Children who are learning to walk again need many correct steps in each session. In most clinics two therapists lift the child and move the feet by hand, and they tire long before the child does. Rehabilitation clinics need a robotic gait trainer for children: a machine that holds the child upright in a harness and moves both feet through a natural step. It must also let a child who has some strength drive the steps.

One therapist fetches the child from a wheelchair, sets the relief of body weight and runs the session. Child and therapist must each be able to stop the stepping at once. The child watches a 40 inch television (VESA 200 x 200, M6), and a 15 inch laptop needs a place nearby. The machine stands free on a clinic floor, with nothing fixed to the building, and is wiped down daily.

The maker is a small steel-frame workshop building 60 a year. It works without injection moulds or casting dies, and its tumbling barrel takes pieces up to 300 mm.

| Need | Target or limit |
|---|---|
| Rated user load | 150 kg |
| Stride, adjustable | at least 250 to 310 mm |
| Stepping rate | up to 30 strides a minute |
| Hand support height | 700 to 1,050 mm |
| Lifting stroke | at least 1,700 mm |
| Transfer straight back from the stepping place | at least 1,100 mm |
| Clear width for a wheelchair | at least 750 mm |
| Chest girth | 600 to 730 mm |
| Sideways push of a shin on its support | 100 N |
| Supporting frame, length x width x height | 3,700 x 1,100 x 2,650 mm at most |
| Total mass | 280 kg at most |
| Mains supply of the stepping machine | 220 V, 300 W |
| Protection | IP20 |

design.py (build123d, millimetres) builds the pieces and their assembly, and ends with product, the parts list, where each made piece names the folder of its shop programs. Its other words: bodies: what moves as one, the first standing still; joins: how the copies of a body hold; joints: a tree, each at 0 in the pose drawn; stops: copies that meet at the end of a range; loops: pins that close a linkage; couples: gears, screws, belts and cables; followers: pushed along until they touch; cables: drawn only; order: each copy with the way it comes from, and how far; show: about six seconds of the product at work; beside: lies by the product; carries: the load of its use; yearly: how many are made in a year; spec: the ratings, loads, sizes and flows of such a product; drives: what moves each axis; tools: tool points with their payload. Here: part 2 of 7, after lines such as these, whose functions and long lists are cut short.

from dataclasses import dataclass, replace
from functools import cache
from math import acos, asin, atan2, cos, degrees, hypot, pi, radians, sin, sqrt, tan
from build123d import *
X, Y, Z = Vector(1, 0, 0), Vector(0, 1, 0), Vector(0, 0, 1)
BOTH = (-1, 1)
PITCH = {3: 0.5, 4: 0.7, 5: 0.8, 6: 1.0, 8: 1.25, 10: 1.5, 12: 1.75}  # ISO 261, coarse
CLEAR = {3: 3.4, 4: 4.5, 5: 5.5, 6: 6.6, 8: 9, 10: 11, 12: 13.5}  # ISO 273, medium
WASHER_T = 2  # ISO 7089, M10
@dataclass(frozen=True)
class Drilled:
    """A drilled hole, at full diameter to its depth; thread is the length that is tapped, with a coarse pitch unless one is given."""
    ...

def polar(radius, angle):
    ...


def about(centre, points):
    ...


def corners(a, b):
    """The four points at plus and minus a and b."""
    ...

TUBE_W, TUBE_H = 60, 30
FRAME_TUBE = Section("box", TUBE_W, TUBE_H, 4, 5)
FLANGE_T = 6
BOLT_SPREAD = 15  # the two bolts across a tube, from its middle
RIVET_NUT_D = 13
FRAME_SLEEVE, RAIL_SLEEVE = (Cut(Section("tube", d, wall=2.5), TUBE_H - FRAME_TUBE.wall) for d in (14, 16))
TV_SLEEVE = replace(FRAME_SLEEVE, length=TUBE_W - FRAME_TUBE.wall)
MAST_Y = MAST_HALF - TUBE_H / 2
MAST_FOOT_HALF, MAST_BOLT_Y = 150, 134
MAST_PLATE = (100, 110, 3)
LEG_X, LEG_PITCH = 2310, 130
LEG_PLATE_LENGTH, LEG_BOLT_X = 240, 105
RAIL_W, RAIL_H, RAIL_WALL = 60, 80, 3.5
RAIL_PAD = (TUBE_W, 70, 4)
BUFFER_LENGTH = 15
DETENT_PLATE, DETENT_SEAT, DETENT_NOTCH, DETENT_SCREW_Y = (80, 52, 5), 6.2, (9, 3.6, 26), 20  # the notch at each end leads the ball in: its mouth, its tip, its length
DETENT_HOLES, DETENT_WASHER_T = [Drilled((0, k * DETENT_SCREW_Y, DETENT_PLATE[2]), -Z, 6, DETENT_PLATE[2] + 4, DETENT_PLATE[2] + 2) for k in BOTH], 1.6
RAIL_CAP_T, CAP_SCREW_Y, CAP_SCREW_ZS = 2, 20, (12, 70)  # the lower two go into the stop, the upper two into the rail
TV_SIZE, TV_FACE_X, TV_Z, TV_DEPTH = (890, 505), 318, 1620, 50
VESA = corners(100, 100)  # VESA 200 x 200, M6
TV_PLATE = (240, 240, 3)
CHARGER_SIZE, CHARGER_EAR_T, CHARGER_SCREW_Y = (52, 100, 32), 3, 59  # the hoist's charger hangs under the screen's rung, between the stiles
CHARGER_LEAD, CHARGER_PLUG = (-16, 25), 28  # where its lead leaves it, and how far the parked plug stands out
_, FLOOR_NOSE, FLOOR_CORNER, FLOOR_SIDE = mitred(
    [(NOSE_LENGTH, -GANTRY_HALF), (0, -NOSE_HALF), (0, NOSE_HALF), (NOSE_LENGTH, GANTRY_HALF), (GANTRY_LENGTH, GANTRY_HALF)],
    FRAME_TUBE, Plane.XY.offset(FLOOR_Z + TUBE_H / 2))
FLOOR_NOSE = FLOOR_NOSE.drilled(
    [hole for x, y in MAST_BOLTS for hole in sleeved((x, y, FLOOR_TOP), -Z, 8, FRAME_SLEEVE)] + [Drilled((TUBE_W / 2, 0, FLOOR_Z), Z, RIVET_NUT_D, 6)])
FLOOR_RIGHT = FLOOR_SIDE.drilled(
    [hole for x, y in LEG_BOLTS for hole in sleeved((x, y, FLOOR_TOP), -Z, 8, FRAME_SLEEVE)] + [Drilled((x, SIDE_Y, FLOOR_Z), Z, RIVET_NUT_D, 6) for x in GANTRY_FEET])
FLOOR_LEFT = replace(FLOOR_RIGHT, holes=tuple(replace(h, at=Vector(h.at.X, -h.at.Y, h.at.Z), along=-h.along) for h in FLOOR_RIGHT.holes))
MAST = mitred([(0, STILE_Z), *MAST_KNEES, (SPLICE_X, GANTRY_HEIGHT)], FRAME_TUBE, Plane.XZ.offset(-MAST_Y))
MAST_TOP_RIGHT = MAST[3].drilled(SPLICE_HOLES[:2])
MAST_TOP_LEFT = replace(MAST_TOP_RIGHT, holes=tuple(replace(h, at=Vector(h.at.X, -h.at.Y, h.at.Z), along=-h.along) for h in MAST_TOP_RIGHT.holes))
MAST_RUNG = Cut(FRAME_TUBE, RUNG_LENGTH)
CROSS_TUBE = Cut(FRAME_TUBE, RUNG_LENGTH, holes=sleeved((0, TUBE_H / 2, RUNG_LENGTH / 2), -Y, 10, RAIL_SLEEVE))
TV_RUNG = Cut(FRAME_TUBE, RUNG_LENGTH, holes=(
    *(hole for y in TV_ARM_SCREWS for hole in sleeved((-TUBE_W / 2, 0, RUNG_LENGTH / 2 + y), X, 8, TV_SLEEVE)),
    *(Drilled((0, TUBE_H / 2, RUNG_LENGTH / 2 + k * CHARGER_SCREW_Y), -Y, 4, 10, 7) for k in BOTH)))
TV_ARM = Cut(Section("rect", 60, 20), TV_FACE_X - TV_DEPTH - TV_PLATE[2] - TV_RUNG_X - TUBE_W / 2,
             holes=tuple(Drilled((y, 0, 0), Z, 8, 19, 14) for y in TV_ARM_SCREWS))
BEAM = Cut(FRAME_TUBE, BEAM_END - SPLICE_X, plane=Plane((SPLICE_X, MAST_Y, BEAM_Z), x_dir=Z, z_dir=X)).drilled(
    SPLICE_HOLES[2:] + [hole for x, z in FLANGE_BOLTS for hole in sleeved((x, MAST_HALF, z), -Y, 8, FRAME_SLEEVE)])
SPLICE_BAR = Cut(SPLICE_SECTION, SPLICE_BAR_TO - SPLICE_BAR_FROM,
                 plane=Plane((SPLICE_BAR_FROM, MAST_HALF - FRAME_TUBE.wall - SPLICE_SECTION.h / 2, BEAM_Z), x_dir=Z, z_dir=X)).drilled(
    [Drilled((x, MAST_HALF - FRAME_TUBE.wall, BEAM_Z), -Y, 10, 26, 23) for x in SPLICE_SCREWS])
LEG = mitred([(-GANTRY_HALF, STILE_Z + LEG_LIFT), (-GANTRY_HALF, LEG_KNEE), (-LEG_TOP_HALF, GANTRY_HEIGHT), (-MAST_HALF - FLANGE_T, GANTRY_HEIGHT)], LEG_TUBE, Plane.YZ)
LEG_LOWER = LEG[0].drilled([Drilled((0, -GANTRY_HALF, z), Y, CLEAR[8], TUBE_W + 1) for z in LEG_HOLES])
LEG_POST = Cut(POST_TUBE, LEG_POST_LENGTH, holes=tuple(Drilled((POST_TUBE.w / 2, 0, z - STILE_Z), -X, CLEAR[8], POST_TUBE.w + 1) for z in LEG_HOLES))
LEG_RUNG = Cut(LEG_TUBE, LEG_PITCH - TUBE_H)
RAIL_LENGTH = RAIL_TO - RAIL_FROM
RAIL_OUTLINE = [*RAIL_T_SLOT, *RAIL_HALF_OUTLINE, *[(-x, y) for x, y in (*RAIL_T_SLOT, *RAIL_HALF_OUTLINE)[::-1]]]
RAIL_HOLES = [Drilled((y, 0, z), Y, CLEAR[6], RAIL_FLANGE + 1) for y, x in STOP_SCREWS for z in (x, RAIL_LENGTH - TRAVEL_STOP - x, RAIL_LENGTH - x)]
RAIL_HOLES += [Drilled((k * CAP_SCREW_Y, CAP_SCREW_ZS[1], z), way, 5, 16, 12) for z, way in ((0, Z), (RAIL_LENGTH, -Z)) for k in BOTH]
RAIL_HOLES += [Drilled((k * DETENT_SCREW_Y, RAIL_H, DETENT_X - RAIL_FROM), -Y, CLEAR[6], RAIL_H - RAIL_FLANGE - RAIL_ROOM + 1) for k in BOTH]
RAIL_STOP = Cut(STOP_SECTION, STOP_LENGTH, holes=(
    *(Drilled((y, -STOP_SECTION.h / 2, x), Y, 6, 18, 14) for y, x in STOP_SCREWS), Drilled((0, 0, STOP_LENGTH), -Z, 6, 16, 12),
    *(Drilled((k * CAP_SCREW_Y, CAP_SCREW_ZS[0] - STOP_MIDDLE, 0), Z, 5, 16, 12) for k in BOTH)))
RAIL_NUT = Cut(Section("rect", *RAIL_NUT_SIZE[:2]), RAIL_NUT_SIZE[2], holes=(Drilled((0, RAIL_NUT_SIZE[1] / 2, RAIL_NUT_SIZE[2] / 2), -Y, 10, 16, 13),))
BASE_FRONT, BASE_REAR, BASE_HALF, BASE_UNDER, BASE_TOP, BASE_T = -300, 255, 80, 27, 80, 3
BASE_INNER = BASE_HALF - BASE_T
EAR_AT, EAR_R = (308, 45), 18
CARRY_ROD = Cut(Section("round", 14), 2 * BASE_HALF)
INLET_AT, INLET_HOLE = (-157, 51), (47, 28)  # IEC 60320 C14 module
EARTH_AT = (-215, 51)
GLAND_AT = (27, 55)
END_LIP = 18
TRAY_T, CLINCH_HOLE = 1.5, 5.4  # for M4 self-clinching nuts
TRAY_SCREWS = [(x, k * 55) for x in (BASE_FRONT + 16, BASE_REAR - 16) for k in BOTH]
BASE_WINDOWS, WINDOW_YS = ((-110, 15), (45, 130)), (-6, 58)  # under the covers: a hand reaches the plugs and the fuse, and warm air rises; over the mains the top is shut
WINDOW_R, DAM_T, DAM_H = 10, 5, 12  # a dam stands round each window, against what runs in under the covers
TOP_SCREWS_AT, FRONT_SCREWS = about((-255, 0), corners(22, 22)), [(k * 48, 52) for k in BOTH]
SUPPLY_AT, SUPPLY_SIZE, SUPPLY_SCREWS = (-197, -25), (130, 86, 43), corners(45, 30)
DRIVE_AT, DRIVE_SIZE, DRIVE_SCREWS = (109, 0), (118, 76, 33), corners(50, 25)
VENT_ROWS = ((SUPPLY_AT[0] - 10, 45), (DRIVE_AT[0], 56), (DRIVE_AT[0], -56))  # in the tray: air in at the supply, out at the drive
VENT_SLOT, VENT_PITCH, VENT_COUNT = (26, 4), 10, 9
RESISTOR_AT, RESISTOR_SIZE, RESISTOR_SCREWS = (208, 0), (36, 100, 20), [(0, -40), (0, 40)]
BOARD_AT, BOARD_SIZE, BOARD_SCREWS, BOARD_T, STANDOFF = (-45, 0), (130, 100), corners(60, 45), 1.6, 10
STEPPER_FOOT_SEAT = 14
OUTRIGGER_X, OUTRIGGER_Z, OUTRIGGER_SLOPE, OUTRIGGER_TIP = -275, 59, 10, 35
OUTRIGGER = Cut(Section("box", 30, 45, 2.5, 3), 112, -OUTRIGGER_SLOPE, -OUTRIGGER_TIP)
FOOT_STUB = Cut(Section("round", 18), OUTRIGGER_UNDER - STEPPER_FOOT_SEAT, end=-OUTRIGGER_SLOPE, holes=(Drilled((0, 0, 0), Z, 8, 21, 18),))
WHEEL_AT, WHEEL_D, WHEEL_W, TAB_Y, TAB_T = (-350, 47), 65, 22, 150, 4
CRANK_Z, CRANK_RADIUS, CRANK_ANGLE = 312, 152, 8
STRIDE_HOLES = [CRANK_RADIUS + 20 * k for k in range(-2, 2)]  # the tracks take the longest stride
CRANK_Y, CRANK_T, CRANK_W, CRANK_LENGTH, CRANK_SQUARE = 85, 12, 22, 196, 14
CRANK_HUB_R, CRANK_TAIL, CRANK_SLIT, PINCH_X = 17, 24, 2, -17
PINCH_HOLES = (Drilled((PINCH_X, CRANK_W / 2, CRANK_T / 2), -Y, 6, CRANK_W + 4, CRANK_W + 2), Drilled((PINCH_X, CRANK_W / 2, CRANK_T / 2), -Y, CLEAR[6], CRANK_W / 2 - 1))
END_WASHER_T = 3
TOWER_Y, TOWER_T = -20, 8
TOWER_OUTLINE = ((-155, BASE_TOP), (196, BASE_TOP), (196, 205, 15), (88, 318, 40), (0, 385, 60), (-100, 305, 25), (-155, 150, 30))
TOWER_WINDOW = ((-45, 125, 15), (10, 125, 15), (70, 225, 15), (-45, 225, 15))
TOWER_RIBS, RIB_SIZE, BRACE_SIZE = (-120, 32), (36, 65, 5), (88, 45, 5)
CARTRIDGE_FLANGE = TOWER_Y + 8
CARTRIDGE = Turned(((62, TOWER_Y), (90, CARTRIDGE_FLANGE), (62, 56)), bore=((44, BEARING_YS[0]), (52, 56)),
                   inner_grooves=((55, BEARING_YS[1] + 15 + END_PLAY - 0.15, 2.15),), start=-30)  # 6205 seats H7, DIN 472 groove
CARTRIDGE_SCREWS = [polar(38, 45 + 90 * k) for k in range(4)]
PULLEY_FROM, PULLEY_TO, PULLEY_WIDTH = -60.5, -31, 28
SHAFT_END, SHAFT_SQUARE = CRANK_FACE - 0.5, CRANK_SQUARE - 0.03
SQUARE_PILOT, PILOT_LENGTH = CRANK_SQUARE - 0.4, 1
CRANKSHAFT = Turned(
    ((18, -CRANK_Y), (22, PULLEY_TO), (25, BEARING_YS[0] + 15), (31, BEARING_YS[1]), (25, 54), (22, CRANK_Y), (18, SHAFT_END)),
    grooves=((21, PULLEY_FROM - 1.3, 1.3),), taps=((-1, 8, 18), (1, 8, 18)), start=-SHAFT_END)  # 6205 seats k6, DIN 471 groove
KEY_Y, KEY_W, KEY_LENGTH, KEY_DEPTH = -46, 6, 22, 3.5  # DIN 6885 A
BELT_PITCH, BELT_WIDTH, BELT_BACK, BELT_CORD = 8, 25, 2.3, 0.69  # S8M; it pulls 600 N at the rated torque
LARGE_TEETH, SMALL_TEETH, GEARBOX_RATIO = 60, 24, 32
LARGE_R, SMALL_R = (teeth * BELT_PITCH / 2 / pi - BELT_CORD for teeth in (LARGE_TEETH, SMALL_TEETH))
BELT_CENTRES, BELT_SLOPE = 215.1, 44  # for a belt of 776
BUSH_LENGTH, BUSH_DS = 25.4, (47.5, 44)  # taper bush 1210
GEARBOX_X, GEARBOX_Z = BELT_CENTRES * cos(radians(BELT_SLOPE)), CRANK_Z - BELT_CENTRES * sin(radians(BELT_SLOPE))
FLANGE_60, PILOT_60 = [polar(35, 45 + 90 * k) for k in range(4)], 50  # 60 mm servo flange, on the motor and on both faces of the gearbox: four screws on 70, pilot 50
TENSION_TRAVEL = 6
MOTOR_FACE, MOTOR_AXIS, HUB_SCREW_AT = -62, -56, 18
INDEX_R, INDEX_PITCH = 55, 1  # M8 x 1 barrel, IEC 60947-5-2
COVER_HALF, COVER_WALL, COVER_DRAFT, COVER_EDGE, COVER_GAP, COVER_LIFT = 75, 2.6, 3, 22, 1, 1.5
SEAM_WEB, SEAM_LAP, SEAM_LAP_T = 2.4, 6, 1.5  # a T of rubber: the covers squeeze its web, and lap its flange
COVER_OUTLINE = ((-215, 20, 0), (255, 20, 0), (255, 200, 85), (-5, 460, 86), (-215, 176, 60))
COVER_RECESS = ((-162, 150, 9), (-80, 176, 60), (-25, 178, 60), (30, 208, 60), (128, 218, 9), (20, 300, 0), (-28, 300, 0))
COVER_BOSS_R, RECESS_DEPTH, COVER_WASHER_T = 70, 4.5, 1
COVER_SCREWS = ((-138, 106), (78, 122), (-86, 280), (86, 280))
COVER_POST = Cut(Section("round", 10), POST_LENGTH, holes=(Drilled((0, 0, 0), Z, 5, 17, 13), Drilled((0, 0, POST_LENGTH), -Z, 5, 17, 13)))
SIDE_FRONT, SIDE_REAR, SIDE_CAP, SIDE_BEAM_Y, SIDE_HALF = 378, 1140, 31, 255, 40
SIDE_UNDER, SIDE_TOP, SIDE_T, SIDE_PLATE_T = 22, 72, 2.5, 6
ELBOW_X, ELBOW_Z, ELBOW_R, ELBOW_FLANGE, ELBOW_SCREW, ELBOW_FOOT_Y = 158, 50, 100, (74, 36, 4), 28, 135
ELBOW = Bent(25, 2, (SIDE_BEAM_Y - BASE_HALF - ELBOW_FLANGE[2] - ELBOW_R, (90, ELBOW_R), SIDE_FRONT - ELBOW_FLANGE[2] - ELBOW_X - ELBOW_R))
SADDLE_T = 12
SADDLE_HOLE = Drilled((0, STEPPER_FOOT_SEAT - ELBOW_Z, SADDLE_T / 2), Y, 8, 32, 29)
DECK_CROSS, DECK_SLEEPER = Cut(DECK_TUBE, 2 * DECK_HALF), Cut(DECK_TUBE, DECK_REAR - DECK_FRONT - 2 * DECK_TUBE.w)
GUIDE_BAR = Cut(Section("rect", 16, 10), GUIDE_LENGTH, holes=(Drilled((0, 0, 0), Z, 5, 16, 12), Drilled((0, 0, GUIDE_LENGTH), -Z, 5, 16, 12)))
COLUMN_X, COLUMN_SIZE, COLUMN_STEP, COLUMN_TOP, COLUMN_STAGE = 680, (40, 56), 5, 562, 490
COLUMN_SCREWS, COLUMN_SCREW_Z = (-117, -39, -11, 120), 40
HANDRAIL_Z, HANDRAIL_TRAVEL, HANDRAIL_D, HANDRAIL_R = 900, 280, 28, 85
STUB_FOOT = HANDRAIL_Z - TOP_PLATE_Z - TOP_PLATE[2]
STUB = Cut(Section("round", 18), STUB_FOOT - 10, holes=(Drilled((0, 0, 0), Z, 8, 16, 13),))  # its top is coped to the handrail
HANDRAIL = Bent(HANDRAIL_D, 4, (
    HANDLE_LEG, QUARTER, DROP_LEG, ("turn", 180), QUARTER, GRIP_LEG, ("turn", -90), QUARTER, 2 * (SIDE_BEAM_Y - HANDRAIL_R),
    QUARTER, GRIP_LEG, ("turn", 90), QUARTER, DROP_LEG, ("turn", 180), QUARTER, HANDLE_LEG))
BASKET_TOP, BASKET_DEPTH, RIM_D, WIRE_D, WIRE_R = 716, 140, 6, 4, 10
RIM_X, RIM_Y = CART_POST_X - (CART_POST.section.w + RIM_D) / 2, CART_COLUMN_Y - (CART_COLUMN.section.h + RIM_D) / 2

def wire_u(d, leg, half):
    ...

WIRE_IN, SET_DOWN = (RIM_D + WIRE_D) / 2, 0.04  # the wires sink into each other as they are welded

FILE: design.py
CROSS_WIRE, LONG_WIRE = wire_u(WIRE_D, BASKET_DEPTH, RIM_Y - WIRE_IN), wire_u(WIRE_D, BASKET_DEPTH + WIRE_D - SET_DOWN, RIM_X - WIRE_IN)
LAPTOP, LAPTOP_AT, LID_ANGLE = (345, 235, 16), (-20, 10), 15


# ---------------------------------------------------------------- Features that many pieces share

ON_BASE = (Align.CENTER, Align.CENTER, Align.MIN)


def block(x, y, z, r=0, mode=Mode.ADD):
    """A block between two values on each axis, with upright corners of radius r."""
    with BuildSketch(Plane.XY.offset(min(z))) as plan:
        with Locations((sum(x) / 2, sum(y) / 2)):
            sizes = abs(x[1] - x[0]), abs(y[1] - y[0])
            RectangleRounded(*sizes, r) if r else Rectangle(*sizes)
    extrude(plan.sketch, abs(z[1] - z[0]), mode=mode)


def rod(d, start, way, length, mode=Mode.ADD):
    """A cylinder from a point, along a direction."""
    with Locations(Plane(start, z_dir=way)):
        Cylinder(d / 2, length, align=ON_BASE, mode=mode)


def pierce(d, points, depth, on=Plane.XY):
    """Round holes through a sheet that lies on a plane."""
    with BuildSketch(on) as holes:
        with Locations(*points):
            Circle(d / 2)
    extrude(holes.sketch, depth, mode=Mode.SUBTRACT)


def spin(points, mode=Mode.ADD):
    """Revolves an outline of (r, z) about z."""
    with BuildSketch(Plane.XZ) as half:
        with BuildLine():
            Polyline(*points, close=True)
        make_face()
    revolve(half.sketch, Axis.Z, mode=mode)


def rounded_outline(points, on=Plane.XY):
    """A sketch from corners (x, y) or (x, y, radius)."""
    area = sum(a[0] * b[1] - a[1] * b[0] for a, b in zip(points, [*points[1:], points[0]]))
    with BuildSketch(on) as outline:
        Polygon(*[p[:2] for p in points[:: 1 if area > 0 else -1]], align=None)
        for x, y, r in (p for p in points if len(p) > 2 and p[2]):
            fillet(outline.vertices().sort_by_distance((x, y, 0))[0], r)
    return outline.sketch


def drill(holes):
    """Drilled and tapped holes, each with its drill's point."""
    for hole in holes:
        core = hole.d - PITCH[hole.d] if hole.thread else hole.d
        with Locations(Plane(hole.at, z_dir=-Vector(hole.along))):
            Hole(core / 2, hole.depth)
            if hole.thread:
                Hole(hole.d / 2, hole.thread)
        with Locations(Plane(Vector(hole.at) + Vector(hole.along) * hole.depth, z_dir=hole.along)):
            Cone(core / 2, 0, core / 2 / tan(radians(59)), align=ON_BASE, mode=Mode.SUBTRACT)


def stock_sketch(section):
    with BuildSketch() as sketch:
        for inset, mode in ((0, Mode.ADD), (section.wall, Mode.SUBTRACT))[: 2 if section.wall else 1]:
            w, h, r = section.w - 2 * inset, section.h - 2 * inset, section.r - inset
            if section.kind in ("tube", "round"):
                Circle(w / 2, mode=mode)
            elif r > 0:
                RectangleRounded(w, h, r, mode=mode)
            else:
                Rectangle(w, h, mode=mode)
    return sketch.sketch


def sawn(cut):
    """A length of stock: its section extruded, its ends mitred, its holes drilled."""
    spare = cut.section.w
    with BuildPart() as piece:
        extrude(Pos(0, 0, -spare) * stock_sketch(cut.section), cut.length + 2 * spare)
        for z, mitre, keep in ((0, cut.start, Keep.TOP), (cut.length, cut.end, Keep.BOTTOM)):
            split(bisect_by=Plane((0, 0, z), z_dir=(-tan(radians(mitre)), 0, 1)), keep=keep)
        drill(cut.holes)
    return piece.part


def centre_line(spec):
    """The straights and arcs of a bent tube."""
    at, ahead, side, legs = Vector(), X, Y, []
    for move in spec.moves:
        if not isinstance(move, tuple):
            legs.append(Edge.make_line(at, at + ahead * move))
            at += ahead * move
        elif move[0] == "turn":
            side = side.rotate(Axis((0, 0, 0), ahead), move[1])
        else:
            angle, radius = move
            pivot, centre = Axis((0, 0, 0), ahead.cross(side)), at + side * radius
            points = [centre - side.rotate(pivot, angle * share) * radius for share in (0, 0.5, 1)]
            legs.append(Edge.make_three_point_arc(*points))
            at, ahead, side = points[2], ahead.rotate(pivot, angle), side.rotate(pivot, angle)
    return legs


def bent(spec):
    """Tube or rod swept along its centre line."""
    path = Wire(centre_line(spec))
    with BuildPart() as piece:
        with BuildSketch(Plane.YZ):
            Circle(spec.d / 2)
            if spec.wall:
                Circle(spec.d / 2 - spec.wall, mode=Mode.SUBTRACT)
        sweep(path=path)
        drill(spec.holes)
    return piece.part


def stepped(steps, start, edge):
    """The (r, z) corners of a row of diameters, with the edges that stand out broken; edge is negative in a bore."""
    points, z0, size = [], start, abs(edge)
    for k, (d, z1) in enumerate(steps):
        proud = [not 0 <= n < len(steps) or (d - steps[n][0]) * edge > 2 * size * size for n in (k - 1, k + 1)]
        points += [(d / 2 - edge, z0), (d / 2, z0 + size)] if proud[0] else [(d / 2, z0)]
        points += [(d / 2, z1 - size), (d / 2 - edge, z1)] if proud[1] else [(d / 2, z1)]
        z0 = z1
    return points


def end_taps(spec):
    """The tapped holes in the ends of a turned piece."""
    return [Drilled(Z * (spec.end if end > 0 else spec.start), Z * -end, d, length + 4 * PITCH[d], length) for end, d, length in spec.taps]


def turn(spec):
    """Revolves a turned piece, and cuts its grooves and tapped ends."""
    inside = stepped(spec.bore, spec.start, -spec.edge) if spec.bore else [(0, spec.start), (0, spec.end)]
    spin(stepped(spec.outside, spec.start, spec.edge) + inside[::-1])
    for d, z, width in spec.grooves:
        spin([(d / 2, z), (d, z), (d, z + width), (d / 2, z + width)], Mode.SUBTRACT)
    for d, z, width in spec.inner_grooves:
        rod(d, Z * z, Z, width, Mode.SUBTRACT)
    drill(end_taps(spec))


def turned(spec):
    with BuildPart() as piece:
        turn(spec)
    return piece.part


def fold(a, b, t, leg, angle=90, r=None, on=Plane.XY):
    """A bend and a leg on the edge a to b of a sheet that lies left of it; a positive angle folds up. Gives the leg's plane: x from b to a, y outward."""
    r = t if r is None else r
    a, b = on.from_local_coords(a), on.from_local_coords(b)
    along = (b - a).normalized()
    hinge = Axis(a + on.z_dir * (t + r if angle > 0 else -r), along * (-1 if angle > 0 else 1))
    edge = Face(Wire.make_polygon([a, b, b + on.z_dir * t, a + on.z_dir * t]))
    revolve(edge, hinge, abs(angle))
    swing = Axis((0, 0, 0), hinge.direction)
    plane = Plane(hinge.position + (b - hinge.position).rotate(swing, abs(angle)), x_dir=-along, z_dir=on.z_dir.rotate(swing, abs(angle)))
    if leg:
        with BuildSketch(plane) as flat:
            Rectangle((b - a).length, leg, align=Align.MIN)
        extrude(flat.sketch, t)
    return plane


def strip(width, t, first, *bends):
    """A strip that runs along +y, and goes on through bends of (angle, radius, leg). Gives each leg's plane and length."""
    block((0, width), (0, first), (0, t))
    legs = [(Plane.XY, first)]
    for angle, r, leg in bends:
        plane, before = legs[-1]
        legs.append((fold((width, before), (0, before), t, leg, angle, r, plane), leg))
    return legs


def plate(length, width, t, r, *holes):
    """A rectangular plate about the origin, with holes of (d, points)."""
    with BuildPart() as piece:
        with BuildSketch():
            RectangleRounded(length, width, r) if r else Rectangle(length, width)
        extrude(amount=t)
        for d, points in holes:
            pierce(d, points, t)
    return piece.part


def ring(bore, d, height):
    with BuildPart() as piece:
        with BuildSketch():
            Circle(d / 2)
            Circle(bore / 2, mode=Mode.SUBTRACT)
        extrude(amount=height)
    return piece.part


# ---------------------------------------------------------------- Standard parts

HEXAGON = {4: 7, 5: 8, 6: 10, 8: 13, 10: 16, 12: 18}
BEARINGS = {"6205": (25, 52, 15), "6003": (17, 35, 10), "6002": (15, 32, 9), "6001": (12, 28, 8)}


def hexagon(across, z, height, mode=Mode.ADD):
    with BuildSketch(Plane.XY.offset(z)) as flats:
        RegularPolygon(across / 2, 6, major_radius=False)
    extrude(flats.sketch, height, mode=mode)


def shank(d, length):
    return [(d / 2, -length + 0.1 * d), (0.4 * d, -length), (0, -length)]


@cache
def button_screw(d, length):
    head, high, key = {3: (5.7, 1.65, 2), 4: (7.6, 2.2, 2.5), 5: (9.5, 2.75, 3), 6: (10.5, 3.3, 4), 8: (14, 4.4, 5), 10: (17.5, 5.5, 6)}[d]
    with BuildPart() as screw:
        spin([(0, high), (0.2 * head, high), (0.45 * head, 0.4 * high), (head / 2, 0.15 * high), (head / 2, 0), (d / 2, 0), *shank(d, length)])
        hexagon(key, 0.45 * high, high, Mode.SUBTRACT)
    return screw.part


@cache
def cap_screw(d, length):
    head, key = {3: (5.5, 2.5), 4: (7, 3), 5: (8.5, 4), 6: (10, 5), 8: (13, 6), 10: (16, 8), 12: (18, 10)}[d]
    with BuildPart() as screw:
        spin([(0, d), (0.45 * head, d), (head / 2, 0.9 * d), (head / 2, 0), (d / 2, 0), *shank(d, length)])
        hexagon(key, 0.45 * d, d, Mode.SUBTRACT)
    return screw.part


@cache
def hex_bolt(d, length):
    with BuildPart() as bolt:
        hexagon(HEXAGON[d], 0, {6: 4, 8: 5.3, 10: 6.4}[d])
        spin([(0, 0), (d / 2, 0), *shank(d, length)])
    return bolt.part


@cache
def lock_nut(d):
    high, over_all = {4: (3.2, 5), 5: (4.7, 6.2), 6: (5.2, 7), 8: (6.8, 9.2), 10: (8.4, 11.4)}[d]
    with BuildPart() as nut:
        hexagon(HEXAGON[d], 0, high)
        spin([(0, high), (0.47 * HEXAGON[d], high), (0.4 * HEXAGON[d], over_all), (0, over_all)])
        pierce(d, [(0, 0)], over_all)
    return nut.part


@cache
def thin_nut(d):
    with BuildPart() as nut:
        hexagon(HEXAGON[d], 0, d / 2)
        pierce(d, [(0, 0)], d / 2)
    return nut.part


def set_screw(d, length):
    with BuildPart() as screw:
        spin([(0, 0), (d / 2, 0), *shank(d, length)])
        hexagon(d / 2, -2, 2, Mode.SUBTRACT)
    return screw.part


def rivet(d, grip):
    head = [(0.875 * d, 0), (0.75 * d, 0.33 * d), (0.4 * d, 0.55 * d), (0, 0.6 * d)]
    with BuildPart() as solid:
        spin([(d / 2, 0), *head, *[(r, -grip - z) for r, z in head[::-1]], (d / 2, -grip)])
    return solid.part


def bearing_ring(name, inner):
    bore, d, width = BEARINGS[name]
    race = round(bore + 0.32 * (d - bore), 1)
    return ring(bore, race, width) if inner else ring(race + 0.5, d, width)


def circlip(bore, d, t):
    with BuildPart() as clip:
        add(ring(bore, d, t))
        block((0, d), (-2, 2), (0, t), mode=Mode.SUBTRACT)
    return clip.part


def feather_key(width, length):
    with BuildPart() as key:
        with BuildSketch():
            SlotOverall(length, width)
        extrude(amount=width)
    return key.part


def grommet(hole, bore, panel):
    with BuildPart() as rubber:
        r, lip = hole / 2, hole / 2 + 2.5
        spin([(bore / 2, -2), (r - 0.5, -2), (r + 0.8, 0), (r, 0), (r, panel), (lip, panel), (lip, panel + 2), (bore / 2, panel + 2)])
    return rubber.part


# ---------------------------------------------------------------- Pieces: gantry


def make_floor_nose():
    return sawn(FLOOR_NOSE)


def make_floor_corner():
    return sawn(FLOOR_CORNER)


def make_floor_side_left():
    return sawn(FLOOR_LEFT)


def make_floor_side_right():
    return sawn(FLOOR_RIGHT)


def make_mast_lower():
    return sawn(MAST[0])


def make_mast_middle():
    return sawn(MAST[1])


def make_mast_upper():
    return sawn(MAST[2])


def make_mast_top_left():
    return sawn(MAST_TOP_LEFT)


def make_mast_top_right():
    return sawn(MAST_TOP_RIGHT)


def make_mast_rung():
    return sawn(MAST_RUNG)


def make_screen_rung():
    return sawn(TV_RUNG)


def make_screen_arm():
    return sawn(TV_ARM)


def make_cross_tube():
    return sawn(CROSS_TUBE)


def make_beam():
    return sawn(BEAM)


def make_splice_bar():
    return sawn(SPLICE_BAR)


def make_leg_lower():
    return sawn(LEG_LOWER)


def make_leg_upper():
    return sawn(LEG[1])


def make_leg_arm():
    return sawn(LEG[2])


def make_leg_rung():
    return sawn(LEG_RUNG)


def make_leg_post():
    return sawn(LEG_POST)


def make_frame_sleeve():
    return sawn(FRAME_SLEEVE)


def make_rail_sleeve():
    return sawn(RAIL_SLEEVE)


def make_screen_sleeve():
    return sawn(TV_SLEEVE)


def make_rail_stop():
    return sawn(RAIL_STOP)


def make_mast_foot():
    return plate(TUBE_W, 2 * MAST_FOOT_HALF, FLANGE_T, 4, (CLEAR[8], corners(BOLT_SPREAD, MAST_BOLT_Y)), (12, [(0, -MAST_Y), (0, MAST_Y)]))


def make_mast_plate():
    return plate(*MAST_PLATE, 4)


def make_leg_flange():
    """Closes both ends of a leg: under its posts, and against the beam."""
    return plate(LEG_PLATE_LENGTH, TUBE_W, FLANGE_T, 4, (CLEAR[8], corners(LEG_BOLT_X, BOLT_SPREAD)), (12, [(k * LEG_PITCH / 2, 0) for k in BOTH]))


def make_screen_plate():
    return plate(*TV_PLATE, 8, (CLEAR[6], VESA))


def make_rail_cap():
    return plate(RAIL_W, RAIL_H, RAIL_CAP_T, 3, (CLEAR[5], [(k * CAP_SCREW_Y, z - RAIL_H / 2) for z in CAP_SCREW_ZS for k in BOTH]))


def make_rail_pad():
    return plate(*RAIL_PAD, 4, (CLEAR[10], [(0, 0)]))


def make_rail():
    with BuildPart() as rail:
        extrude(rounded_outline(RAIL_OUTLINE), RAIL_LENGTH)
        drill(RAIL_HOLES)
    return rail.part


def make_detent_plate():
    (length, width, t), (mouth, tip, deep) = DETENT_PLATE, DETENT_NOTCH
    with BuildPart() as detent:
        add(plate(length, width, t, 3, (DETENT_SEAT, [(0, 0)])))
        for k in BOTH:
            end, root = k * length / 2, k * (length / 2 - deep)
            extrude(rounded_outline(((end, -mouth / 2), (end, mouth / 2), (root, tip / 2, tip / 2), (root, -tip / 2, tip / 2))), t, mode=Mode.SUBTRACT)
        drill(DETENT_HOLES)
    return detent.part


def make_detent_screw():
    return button_screw(6, 25)


def make_detent_washer():
    return ring(6.4, 12, DETENT_WASHER_T)


def make_rail_buffer():
    with BuildPart() as buffer:
        spin([(0, BUFFER_LENGTH), (8, BUFFER_LENGTH), (10, BUFFER_LENGTH - 3), (10, 0), (3, 0), *shank(6, 10)])
    return buffer.part


def make_rivet_nut():
    with BuildPart() as nut:
        spin([(5, -1.5), (9.5, -1.5), (9.5, 0), (RIVET_NUT_D / 2, 0), (RIVET_NUT_D / 2, 18), (5, 18)])
    return nut.part


def make_gantry_foot():
    with BuildPart() as foot:
        spin([(0, 0), (24, 0), (25, 1), (25, 12), (23, 14), (5, 14), (5, 45), (4, 46), (0, 46)])
        hexagon(14, 14, 3)
    return foot.part


def make_tube_plug():
    # Its ribs are drawn as they lie in the tube, pressed flat
    w, h = (size / 2 - FRAME_TUBE.wall + 0.03 for size in (TUBE_W, TUBE_H))
    with BuildPart() as plug:
        block((-TUBE_W / 2, TUBE_W / 2), (-TUBE_H / 2, TUBE_H / 2), (0, 3), FRAME_TUBE.r)
        block((-w, w), (-h, h), (-14, 0), 1)
        block((2 - w, w - 2), (2 - h, h - 2), (-14, 0), mode=Mode.SUBTRACT)
    return plug.part


def make_television():
    w, h = (size / 2 for size in TV_SIZE)
    with BuildPart() as tv:
        block((-w, w), (-h, h), (TV_DEPTH - 16, TV_DEPTH), 5)
        with BuildSketch(Plane.XY.offset(TV_DEPTH - 16)):
            with Locations((0, -55)):
                RectangleRounded(2 * w - 60, 390, 30)
        extrude(amount=16 - TV_DEPTH, taper=14)
        block((8 - w, w - 8), (12 - h, h - 8), (TV_DEPTH - 2, TV_DEPTH), mode=Mode.SUBTRACT)
        pierce(6, VESA, 12)
    return tv.part


def make_television_screen():
    return plate(TV_SIZE[0] - 18, TV_SIZE[1] - 22, 1.5, 0)


def make_charger():
    """Its plug is parked in a blind socket of its case."""
    (w, length, h), (x, y) = CHARGER_SIZE, CHARGER_LEAD
    with BuildPart() as charger:
        add(plate(24, 2 * CHARGER_SCREW_Y + 14, CHARGER_EAR_T, 4, (CLEAR[4], [(0, k * CHARGER_SCREW_Y) for k in BOTH])))
        block((-w / 2, w / 2), (-length / 2, length / 2), (0, h), 5)
        rod(10, (x, -y, h), Z, CHARGER_PLUG)
    return charger.part


def make_charger_screw():
    return button_screw(4, 8)


def make_gantry_foot_nut():
    return thin_nut(10)


def make_mast_bolt():
    return hex_bolt(8, 50)


def make_mast_nut():
    return lock_nut(8)


def make_leg_foot_bolt():
    return hex_bolt(8, 50)


def make_leg_foot_nut():
    return lock_nut(8)


def make_leg_bolt():
    return button_screw(8, 70)


def make_leg_nut():
    return lock_nut(8)


def make_flange_bolt():
    return hex_bolt(8, 50)


def make_flange_nut():
    return lock_nut(8)


def make_splice_screw():
    return button_screw(10, 20)


def make_rail_bolt():
    return hex_bolt(10, 50)


def make_rail_washer():
    return ring(10.5, 20, WASHER_T)


def make_rail_nut():
    return sawn(RAIL_NUT)


def make_stop_screw():
    return button_screw(6, 16)


def make_rail_cap_screw():
    return button_screw(5, 12)


def make_screen_arm_screw():
    return cap_screw(8, 70)


def make_television_screw():
    return button_screw(6, 12)


# ---------------------------------------------------------------- Pieces: drive base


def side_view(y):
    """The plane for an outline in x and z that is extruded from y toward -y."""
    return Plane.XZ.offset(-y)


def make_drive_base():
    flat, bend_z, top = BASE_HALF - 2 * BASE_T, BASE_TOP - 2 * BASE_T, Plane.XY.offset(BASE_TOP - BASE_T)
    ear_end = EAR_AT[0] + EAR_R + 2
    side = ((BASE_FRONT, bend_z), (BASE_FRONT, BASE_UNDER), (ear_end, BASE_UNDER, EAR_R - 1), (ear_end, EAR_AT[1] + EAR_R - 3, EAR_R - 1), (BASE_REAR, bend_z - 6), (BASE_REAR, bend_z))
    with BuildPart() as base:
        block((BASE_FRONT, BASE_REAR), (-flat, flat), (BASE_TOP - BASE_T, BASE_TOP))
        fold((BASE_REAR, flat), (BASE_FRONT, flat), BASE_T, 0, -90, on=top)
        fold((BASE_FRONT, -flat), (BASE_REAR, -flat), BASE_T, 0, -90, on=top)
        for y in (BASE_HALF, -BASE_INNER):
            extrude(rounded_outline(side, side_view(y)), BASE_T)
        for window in BASE_WINDOWS:
            block(window, WINDOW_YS, (BASE_TOP - BASE_T, BASE_TOP), WINDOW_R, Mode.SUBTRACT)
        pierce(4, TOP_SCREWS_AT, BASE_T, top)
        pierce(14.4, [EAR_AT], 2 * BASE_HALF, side_view(BASE_HALF))
        pierce(18, [(ELBOW_X, ELBOW_Z)], 2 * BASE_HALF, side_view(BASE_HALF))
        pierce(CLEAR[6], [(ELBOW_X + k * ELBOW_SCREW, ELBOW_Z) for k in BOTH], 2 * BASE_HALF, side_view(BASE_HALF))
        pierce(5, [EARTH_AT], BASE_T, side_view(BASE_HALF))
        with BuildSketch(side_view(BASE_HALF)):
            with Locations(INLET_AT):
                RectangleRounded(*INLET_HOLE, 1)
        extrude(amount=BASE_T, mode=Mode.SUBTRACT)
    return base.part


def base_end(gland):
    """An end wall of the base, with a lip for the tray; its outer face lies at z = 0."""
    half, foot, top = BASE_INNER - 0.3, BASE_UNDER + 2 * BASE_T, BASE_TOP - BASE_T
    with BuildPart() as end:
        extrude(rounded_outline(((-half, foot), (half, foot), (half, top, BASE_T + 1), (-half, top, BASE_T + 1))), BASE_T)
        fold((-half, foot), (half, foot), BASE_T, END_LIP)
        for x, y in TRAY_SCREWS[:2]:
            rod(CLINCH_HOLE, (y, BASE_UNDER, x - BASE_FRONT), Y, BASE_T, Mode.SUBTRACT)
        if gland:
            pierce(16.4, [GLAND_AT], BASE_T)
            pierce(4, FRONT_SCREWS, BASE_T)
    return end.part


def make_base_front():
    return base_end(gland=True)


def make_base_rear():
    return base_end(gland=False)


def make_electronics_tray():
    with BuildPart() as tray:
        block((BASE_FRONT, BASE_REAR), (-BASE_HALF, BASE_HALF), (0, TRAY_T), 3)
        pierce(CLEAR[4], TRAY_SCREWS + about(SUPPLY_AT, SUPPLY_SCREWS) + about(DRIVE_AT, DRIVE_SCREWS) + about(RESISTOR_AT, RESISTOR_SCREWS), TRAY_T)
        pierce(4.2, about(BOARD_AT, BOARD_SCREWS), TRAY_T)
        with BuildSketch():
            with Locations(*VENT_ROWS):
                with GridLocations(VENT_PITCH, 0, VENT_COUNT, 1):
                    SlotOverall(*VENT_SLOT, rotation=90)
        extrude(amount=TRAY_T, mode=Mode.SUBTRACT)
    return tray.part


def make_carry_rod():
    return sawn(CARRY_ROD)


def make_outrigger():
    return sawn(OUTRIGGER)


def make_foot_stub():
    return sawn(FOOT_STUB)


def make_cover_post():
    return sawn(COVER_POST)


def make_outrigger_cap():
    return plate(OUTRIGGER.section.w / cos(radians(OUTRIGGER_TIP)), OUTRIGGER.section.h, 2.5, 4)


def make_wheel_tab():
    root = OUTRIGGER_X - OUTRIGGER.section.h / 2 - WHEEL_AT[0]
    with BuildPart() as tab:
        with BuildSketch():
            Circle(23)
            Polygon((0, -20), (root, -11), (root, 11), (0, 20), align=None)
            Circle(CLEAR[8] / 2, mode=Mode.SUBTRACT)
        extrude(amount=TAB_T)
    return tab.part


def make_transport_wheel():
    r, w = WHEEL_D / 2, WHEEL_W
    with BuildPart() as wheel:
        spin([(6.1, 1), (11, 1), (12, 6), (23, 6), (24, 1), (r - 3, 1), (r, 4), (r, w - 2), (r - 3, w + 1), (24, w + 1), (23, w - 4), (12, w - 4), (11, w - 2), (6.1, w - 2)])
    return wheel.part


def make_wheel_sleeve():
    with BuildPart() as sleeve:
        spin([(4.1, 0), (9, 0), (9, 0.8), (6, 0.8), (6, WHEEL_W - 1.8), (9, WHEEL_W - 1.8), (9, WHEEL_W - 1), (4.1, WHEEL_W - 1)])
    return sleeve.part


def make_stepper_foot():
    with BuildPart() as foot:
        spin([(0, 0), (15, 0), (16, 1), (16, 5), (14, 6.5), (4, 6.5), (4, 24.2), (3.2, 25), (0, 25)])
        hexagon(13, 6.5, 2.5)
    return foot.part


# ---------------------------------------------------------------- Pieces: crank drive


def make_tower():
    """Carries the bearing cartridge, and the gearbox in slots that tension the belt; the pilot's slot guides it."""
    with BuildPart() as tower:
        extrude(rounded_outline(TOWER_OUTLINE), TOWER_T)
        extrude(rounded_outline(TOWER_WINDOW), TOWER_T, mode=Mode.SUBTRACT)
        pierce(CARTRIDGE.outside[0][0] + 0.5, [(0, CRANK_Z)], TOWER_T)
        pierce(6, about((0, CRANK_Z), CARTRIDGE_SCREWS), TOWER_T)
        pierce(8, [(-INDEX_R, CRANK_Z)], TOWER_T)
        pierce(10.3, COVER_SCREWS, TOWER_T)
        with BuildSketch():
            with Locations((GEARBOX_X, GEARBOX_Z)):
                SlotCenterToCenter(TENSION_TRAVEL, PILOT_60 + 0.4, rotation=-BELT_SLOPE)
                for screw, way in zip(FLANGE_60, (0, 1, 0, -1)):  # the two slots in line with the belt run on into the pilot's
                    with Locations(Vector(screw) + Vector(polar(way * TENSION_TRAVEL / 2, -BELT_SLOPE))):
                        SlotCenterToCenter((1 + abs(way)) * TENSION_TRAVEL, 6, rotation=-BELT_SLOPE)
        extrude(amount=TOWER_T, mode=Mode.SUBTRACT)
    return tower.part


def gusset(w, h, t):
    with BuildPart() as rib:
        extrude(rounded_outline(((7, 0), (w, 0), (w, 8), (8, h), (0, h), (0, 7))), t)
    return rib.part


def make_tower_rib():
    return gusset(*RIB_SIZE)


def make_tower_brace():
    """Stands on the strip between two windows of the base."""
    return gusset(*BRACE_SIZE)


def make_cartridge():
    with BuildPart() as cartridge:
        turn(CARTRIDGE)
        pierce(CLEAR[6], CARTRIDGE_SCREWS, CARTRIDGE_FLANGE - TOWER_Y, Plane.XY.offset(TOWER_Y))
    return cartridge.part

def make_crankshaft():
    with BuildPart() as shaft:
        turn(CRANKSHAFT)
        for way in BOTH:
            for y, square in ((CRANK_Y, SHAFT_SQUARE), (SHAFT_END - PILOT_LENGTH, SQUARE_PILOT)):
                with BuildSketch(Plane.XY.offset(way * y)):
                    Circle(15)
                    Rectangle(square, square, rotation=45, mode=Mode.SUBTRACT)
                extrude(amount=way * CRANK_T, mode=Mode.SUBTRACT)
        with BuildSketch(Plane((11 - KEY_DEPTH, 0, KEY_Y), x_dir=Z, z_dir=X)):
            SlotOverall(KEY_LENGTH, KEY_W)
        extrude(amount=KEY_W, mode=Mode.SUBTRACT)
    return shaft.part


def timing_pulley(teeth, radius, hub):
    """The toothed blank of an S8M pulley."""
    with BuildSketch() as blank:
        Circle(radius)
        with PolarLocations(radius - 0.3, teeth):
            Circle(2.6, mode=Mode.SUBTRACT)
    extrude(blank.sketch, PULLEY_WIDTH)
    rod(hub, Z * 0, Z, PULLEY_TO - PULLEY_FROM)


def keyed_bore(bore, key_width, key_depth):
    pierce(bore, [(0, 0)], 2 * PULLEY_WIDTH)
    block((0, bore / 2 + key_depth), (-key_width / 2, key_width / 2), (0, 2 * PULLEY_WIDTH), mode=Mode.SUBTRACT)


LARGE_PULLEY = "timing pulley S8M, 60 teeth, cast iron, for a 25 mm belt, with clamping taper bush 1210, bore 22"
BUSH_CONE = [(0, 0), (BUSH_DS[0] / 2, 0), (BUSH_DS[1] / 2, BUSH_LENGTH), (0, BUSH_LENGTH)]


def make_large_pulley():
    with BuildPart() as pulley:
        timing_pulley(LARGE_TEETH, LARGE_R, 72)
        for z0, z1 in ((0, 13), (23, PULLEY_WIDTH)):
            spin([(36, z0), (LARGE_R - 9, z0), (LARGE_R - 9, z1), (36, z1)], Mode.SUBTRACT)
        spin(BUSH_CONE, Mode.SUBTRACT)
        pierce(BUSH_DS[1], [(0, 0)], 2 * PULLEY_WIDTH)
        pierce(5, [(-INDEX_R, 0)], PULLEY_WIDTH)
    return pulley.part


def make_taper_bush():
    # Its two set screws, which draw it into the pulley and shut on the shaft, are left out
    with BuildPart() as bush:
        spin(BUSH_CONE)
        keyed_bore(22, KEY_W, 2.8)
        block((-BUSH_DS[0], 0), (-1, 1), (0, BUSH_LENGTH), mode=Mode.SUBTRACT)
    return bush.part


def make_small_pulley():
    with BuildPart() as pulley:
        timing_pulley(SMALL_TEETH, SMALL_R, 25)
        keyed_bore(14, 5, 2.3)
        for z in (0, PULLEY_WIDTH - 1):
            spin([(13, z), (32.5, z), (32.5, z + 1), (13, z + 1)])
    return pulley.part


def make_timing_belt():
    # Its teeth are left out
    wrap = degrees(acos((LARGE_R - SMALL_R) / BELT_CENTRES))
    with BuildPart() as belt:
        with BuildSketch():
            for back, mode in ((BELT_BACK, Mode.ADD), (0, Mode.SUBTRACT)):
                large, small = ([Vector(x, 0) + Vector(polar(r + back, k * wrap)) for k in BOTH] for x, r in ((0, LARGE_R), (BELT_CENTRES, SMALL_R)))
                with BuildLine():
                    ThreePointArc(large[0], (-LARGE_R - back, 0), large[1])
                    Line(large[1], small[1])
                    ThreePointArc(small[1], (BELT_CENTRES + SMALL_R + back, 0), small[0])
                    Line(small[0], large[0])
                make_face(mode=mode)
        extrude(amount=BELT_WIDTH)
    return belt.part


GEARBOX = "right-angle planetary gearbox 32:1, 60 mm flange, 44 N m"
SERVO = "brushless servo motor 24 V 200 W, 0.64 N m at 3000 rpm, 1.3 N m peak, with encoder and 1.3 N m spring brake"


def make_gearbox_case():
    motor_face = Plane((MOTOR_FACE, 0, MOTOR_AXIS), x_dir=Y, z_dir=X)
    with BuildPart() as case:
        block((-30, 30), (-30, 30), (-10, 0), 5)
        rod(PILOT_60, Z * 0, Z, 3)
        rod(58, Z * -10, -Z, 16)
        block((-30, 30), (-30, 30), (MOTOR_AXIS - 30, MOTOR_AXIS + 30), 5)
        rod(56, motor_face.origin, X, -MOTOR_FACE - 25)
        with BuildSketch(motor_face):
            RectangleRounded(60, 60, 5)
        extrude(amount=10)
        rod(17.2, Z * 3, -Z, 53.2, Mode.SUBTRACT)
        rod(25.4, motor_face.origin, X, -MOTOR_FACE - 8.8, Mode.SUBTRACT)
        rod(7, motor_face.origin + X * HUB_SCREW_AT, Z, 30, Mode.SUBTRACT)
        pierce(PILOT_60, [(0, 0)], 3.5, motor_face)
        pierce(4, FLANGE_60, 10, motor_face)
        pierce(5, FLANGE_60, -10)
    return case.part


def make_gearbox_input():
    with BuildPart() as hub:
        spin([(7, 5), (12.5, 5), (12.5, 53), (0, 53), (0, 30), (7, 30)])
        rod(5, Z * HUB_SCREW_AT, Y, 13, Mode.SUBTRACT)
    return hub.part


def make_gearbox_output():
    shoulder, tip = TOWER_Y - PULLEY_TO, TOWER_Y - PULLEY_FROM - 0.5
    with BuildPart() as shaft:
        spin([(0, -50), (8.5, -50), (8.5, shoulder), (7, shoulder), (7, tip - 0.5), (6.5, tip), (2.5, tip), (2.5, tip - 13), (0, tip - 13)])
        block((4, 9), (-2.5, 2.5), (shoulder + 4, tip - 4))  # its key, 5 x 5
    return shaft.part


def motor_body(z0, z1):
    with BuildSketch(Plane.XY.offset(z0)) as body:
        Rectangle(60, 60)
        chamfer(body.vertices(), 17)
    extrude(body.sketch, z1 - z0)


def make_motor_stator():
    with BuildPart() as case:
        block((-30, 30), (-30, 30), (-8, 0), 5)
        rod(PILOT_60, Z * 0, Z, 3)
        motor_body(-92, -8)
        pierce(CLEAR[4], FLANGE_60, -8)
        rod(14.2, Z * 3, -Z, 95, Mode.SUBTRACT)
        rod(31, Z * -18, -Z, 62, Mode.SUBTRACT)
    return case.part


def make_motor_brake():
    with BuildPart() as brake:
        motor_body(-126, -92)
        rod(14.2, Z * -92, -Z, 34, Mode.SUBTRACT)
    return brake.part


def make_motor_encoder():
    with BuildPart() as cap:
        motor_body(-150, -126)
        rod(14.2, Z * -126, -Z, 14.2, Mode.SUBTRACT)
    return cap.part


def make_motor_rotor():
    with BuildPart() as rotor:
        spin([(0, -140), (7, -140), (7, -79.8), (15, -79.8), (15, -18.2), (7, -18.2), (7, 27.5), (6.5, 28), (0, 28)])
    return rotor.part


def make_index_sensor():
    with BuildPart() as sensor:
        spin([(0, 0), (4, 0), (4, 32), (3, 33), (3, 40), (0, 40)])
    return sensor.part


def make_pulley_washer():
    return ring(CLEAR[5], 20, END_WASHER_T)


def make_end_washer():
    return ring(CLEAR[8], 22, END_WASHER_T)


def crank_blank():
    """The crank as it is cut from the plate."""
    seat, tip = PINCH_X + 6, CRANK_LENGTH - CRANK_W / 2
    with BuildPart() as blank:
        with BuildSketch() as outline:
            Circle(CRANK_HUB_R)
            split(bisect_by=Plane.YZ.offset(seat))
            SlotCenterPoint((tip / 2, 0), (tip, 0), CRANK_W)
            fillet(outline.vertices().filter_by_position(Axis.X, 5, CRANK_HUB_R), 15)
            add(rounded_outline(((0, -CRANK_W / 2), (0, CRANK_W / 2), (-CRANK_TAIL, CRANK_W / 2, 2), (-CRANK_TAIL, -CRANK_W / 2, 2))))
        extrude(amount=CRANK_T)
        pierce(10, [(x, 0) for x in STRIDE_HOLES], CRANK_T)
    return blank.part


def make_crank():
    with BuildPart() as crank:
        add(crank_blank())
        with BuildSketch():
            Rectangle(CRANK_SQUARE, CRANK_SQUARE, rotation=45)
        extrude(amount=CRANK_T, mode=Mode.SUBTRACT)
        drill(PINCH_HOLES)
        block((-CRANK_TAIL, 0), (-CRANK_SLIT / 2, CRANK_SLIT / 2), (0, CRANK_T), mode=Mode.SUBTRACT)
    return crank.part


def make_pinch_screw():
    return cap_screw(6, 20)


def cover_outline(inset, way):
    with BuildSketch() as outline:
        add(rounded_outline([(way * x, z, r) for x, z, r in COVER_OUTLINE]))
        if inset:
            offset(amount=-inset, kind=Kind.INTERSECTION)
    return outline.sketch


def cover_body(inset, way):
    """The solid inside a cover's skin, or so far under it; it stands on the middle plane, and way mirrors it."""
    half, slope = COVER_HALF - inset, 45
    with BuildPart() as body:
        extrude(cover_outline(inset, way), half, taper=COVER_DRAFT)
        fillet(body.faces().sort_by(Axis.Z)[-1].edges().filter_by_position(Axis.Y, BASE_TOP / 2, 1000), COVER_EDGE - inset)
        with BuildSketch(Plane.XY.offset(half - RECESS_DEPTH)) as recess:
            add(rounded_outline([(way * x, z, r) for x, z, r in COVER_RECESS]))
            with Locations((0, CRANK_Z)):
                Circle(COVER_BOSS_R + RECESS_DEPTH, mode=Mode.SUBTRACT)
            fillet(recess.vertices().group_by(Axis.Y)[-1] + recess.vertices().group_by(Axis.Y)[-2], 4)
            if inset:
                offset(amount=inset * tan(radians(slope / 2)))
        extrude(amount=RECESS_DEPTH + 0.5, taper=-slope, mode=Mode.SUBTRACT)
    return body.part


def cover(way):
    with BuildPart() as shell:
        add(cover_body(0, way))
        add(cover_body(COVER_WALL, way), mode=Mode.SUBTRACT)
        split(bisect_by=Plane((0, BASE_TOP + COVER_LIFT, 0), z_dir=Y))
        split(bisect_by=Plane.XY.offset(COVER_GAP))
        drill(cover_holes(way))
    return shell.part


def cover_holes(way):
    holes = [(25, 0, CRANK_Z), *((CLEAR[5], x, z) for x, z in COVER_SCREWS)]
    return [Drilled((way * x, z, COVER_HALF), -Z, d, COVER_WALL + 2) for d, x, z in holes]


def make_cover_seal():
    with BuildPart() as seal:
        for depths, half in (((0, COVER_WALL), SEAM_WEB / 2), ((COVER_WALL, COVER_WALL + SEAM_LAP_T), SEAM_LAP)):
            with BuildSketch():
                for depth, mode in zip(depths, (Mode.ADD, Mode.SUBTRACT)):
                    add(cover_outline(depth, 1), mode=mode)
            extrude(amount=half, both=True)
        split(bisect_by=Plane((0, BASE_TOP + COVER_LIFT, 0), z_dir=Y))
    return seal.part


def dam(window):
    with BuildPart() as wall:
        block((window[0] - DAM_T, window[1] + DAM_T), (WINDOW_YS[0] - DAM_T, WINDOW_YS[1] + DAM_T), (0, DAM_H), WINDOW_R + DAM_T)
        block(window, WINDOW_YS, (0, DAM_H), WINDOW_R, Mode.SUBTRACT)
    return wall.part


def make_board_dam():
    return dam(BASE_WINDOWS[0])


def make_drive_dam():
    return dam(BASE_WINDOWS[1])


def make_cover_left():
    return cover(1)


def make_cover_right():
    return cover(-1)


# ---------------------------------------------------------------- Pieces: electrics of the stepper


def unit_box(size, screws):
    """A bought unit in a plain case, with M4 threads in its underside."""
    block((-size[0] / 2, size[0] / 2), (-size[1] / 2, size[1] / 2), (0, size[2]), 2)
    pierce(4, screws, 8)


def make_power_supply():
    with BuildPart() as supply:
        unit_box(SUPPLY_SIZE, SUPPLY_SCREWS)
        with BuildSketch(Plane.XY.offset(SUPPLY_SIZE[2])):
            with GridLocations(9, 36, 12, 2):
                Rectangle(4, 28)
        extrude(amount=-2, mode=Mode.SUBTRACT)
    return supply.part


def make_servo_drive():
    with BuildPart() as drive:
        unit_box(DRIVE_SIZE, DRIVE_SCREWS)
        with BuildSketch(Plane.XY.offset(DRIVE_SIZE[2])):
            with Locations((0, -14)):
                with GridLocations(0, 7, 1, 6):
                    Rectangle(DRIVE_SIZE[0] - 20, 4)
        extrude(amount=-6, mode=Mode.SUBTRACT)
    return drive.part


def make_braking_resistor():
    with BuildPart() as resistor:
        unit_box(RESISTOR_SIZE, RESISTOR_SCREWS)
    return resistor.part


def make_mains_inlet():
    w, h = (size / 2 for size in INLET_HOLE)
    with BuildPart() as inlet:
        block((-w - 2, w + 2), (-h - 2, h + 2), (0, 2), 2)
        block((-w, w), (-h, h), (-38, 0), 1)
        extrude(rounded_outline(((-21, -9), (3, -9), (3, 3), (-2, 8), (-16, 8), (-21, 3)), Plane.XY.offset(2)), -16, mode=Mode.SUBTRACT)
        for x, y in ((-16, -3), (-9, 1), (-2, -3)):
            block((x - 1, x + 1), (y - 2, y + 2), (-14, -2))
        block((9, 20), (-9, 9), (2, 5), 1)
        for k in BOTH:  # a barb on a springy tongue at each end
            block((k * (w - 3), k * (w - 1.2)), (-h, h), (-16, -1), mode=Mode.SUBTRACT)
            extrude(rounded_outline(((k * w, -BASE_T), (k * (w + 0.5), -BASE_T), (k * w, -BASE_T - 5)), Plane.XZ), 4, both=True)
    return inlet.part


def make_earth_lug():
    with BuildPart() as lug:
        rod(10, Z * 0, Z, 1)
        block((0, 10), (-2, 2), (0, 1))
        block((8, 16), (-2, 2), (0, 4))
        pierce(5.3, [(0, 0)], 1)
    return lug.part


def make_cable_bush():
    with BuildPart() as bush:
        spin([(6, -1.5), (11, -1.5), (11, 0), (9.2, 0), (9.2, 6), (8.5, 7), (6, 7)])
    return bush.part


def make_cable_gland():
    with BuildPart() as gland:
        spin([(5, -8), (8, -8), (8, 0), (7.6, 3.5), (7.6, 5.5), (10.6, 5.5), (10.6, 19), (7.6, 25), (5, 25)])
        hexagon(19, 0, 3.5)
        pierce(10, [(0, 0)], 4)
    return gland.part


def make_gland_nut():
    with BuildPart() as nut:
        hexagon(24, 0, 8)
        pierce(16, [(0, 0)], 8)
    return nut.part


def make_control_board():
    return plate(*BOARD_SIZE, BOARD_T, 3, (3.2, BOARD_SCREWS))


# ---------------------------------------------------------------- Pieces: rear frame, tracks and handrail


def make_elbow():
    return bent(ELBOW)


def make_deck_cross_tube():
    return sawn(DECK_CROSS)


def make_deck_sleeper():
    return sawn(DECK_SLEEPER)


def make_guide_bar():
    return sawn(GUIDE_BAR)


def make_handrail():
    return bent(HANDRAIL)


def make_handrail_stub():
    with BuildPart() as stub:
        add(sawn(STUB))
        rod(HANDRAIL_D, (-HANDRAIL_D / 2, 0, STUB_FOOT), X, HANDRAIL_D, Mode.SUBTRACT)
    return stub.part


def make_elbow_flange():
    return plate(*ELBOW_FLANGE, 8, (18, [(0, 0)]), (CLEAR[6], [(k * ELBOW_SCREW, 0) for k in BOTH]))


def make_elbow_saddle():
    with BuildPart() as saddle:
        block((-10, 10), (STEPPER_FOOT_SEAT - ELBOW_Z, -9.5), (0, SADDLE_T))
        pierce(ELBOW.d, [(0, 0)], SADDLE_T)
        drill([SADDLE_HOLE])
    return saddle.part


def side_beam(way):
    """A channel, open below, that hides a column's motor; way is the side that its screws are on."""
    flat, x0 = SIDE_HALF - 2 * SIDE_T, SIDE_FRONT + SIDE_PLATE_T
    top, leg = Plane.XY.offset(SIDE_TOP - SIDE_T), SIDE_TOP - SIDE_UNDER - 2 * SIDE_T
    w, h = (size / 2 + 0.5 for size in COLUMN_SIZE)
    with BuildPart() as beam:
        block((x0, SIDE_REAR), (-flat, flat), (SIDE_TOP - SIDE_T, SIDE_TOP))
        fold((SIDE_REAR, flat), (x0, flat), SIDE_T, leg, -90, on=top)
        fold((x0, -flat), (SIDE_REAR, -flat), SIDE_T, leg, -90, on=top)
        block((COLUMN_X - w, COLUMN_X + w), (-h, h), (SIDE_TOP - SIDE_T, SIDE_TOP), 5, Mode.SUBTRACT)
        for x in COLUMN_SCREWS:
            rod(CLEAR[6], (COLUMN_X + x, 0, COLUMN_SCREW_Z), Y * way, SIDE_HALF, Mode.SUBTRACT)
    return beam.part


def make_side_beam_left():
    return side_beam(-1)


def make_side_beam_right():
    return side_beam(1)


def make_side_beam_plate():
    with BuildPart() as end:
        extrude(rounded_outline(((-SIDE_HALF, SIDE_UNDER), (SIDE_HALF, SIDE_UNDER), (SIDE_HALF, SIDE_TOP, 2 * SIDE_T), (-SIDE_HALF, SIDE_TOP, 2 * SIDE_T))), SIDE_PLATE_T)
        pierce(18, [(0, ELBOW_Z)], SIDE_PLATE_T)
        pierce(6, [(k * ELBOW_SCREW, ELBOW_Z) for k in BOTH], SIDE_PLATE_T)
    return end.part


def make_foot_bridge():
    return plate(36, 2 * SIDE_HALF, SIDE_UNDER - STEPPER_FOOT_SEAT, 3, (8, [(0, 0)]))
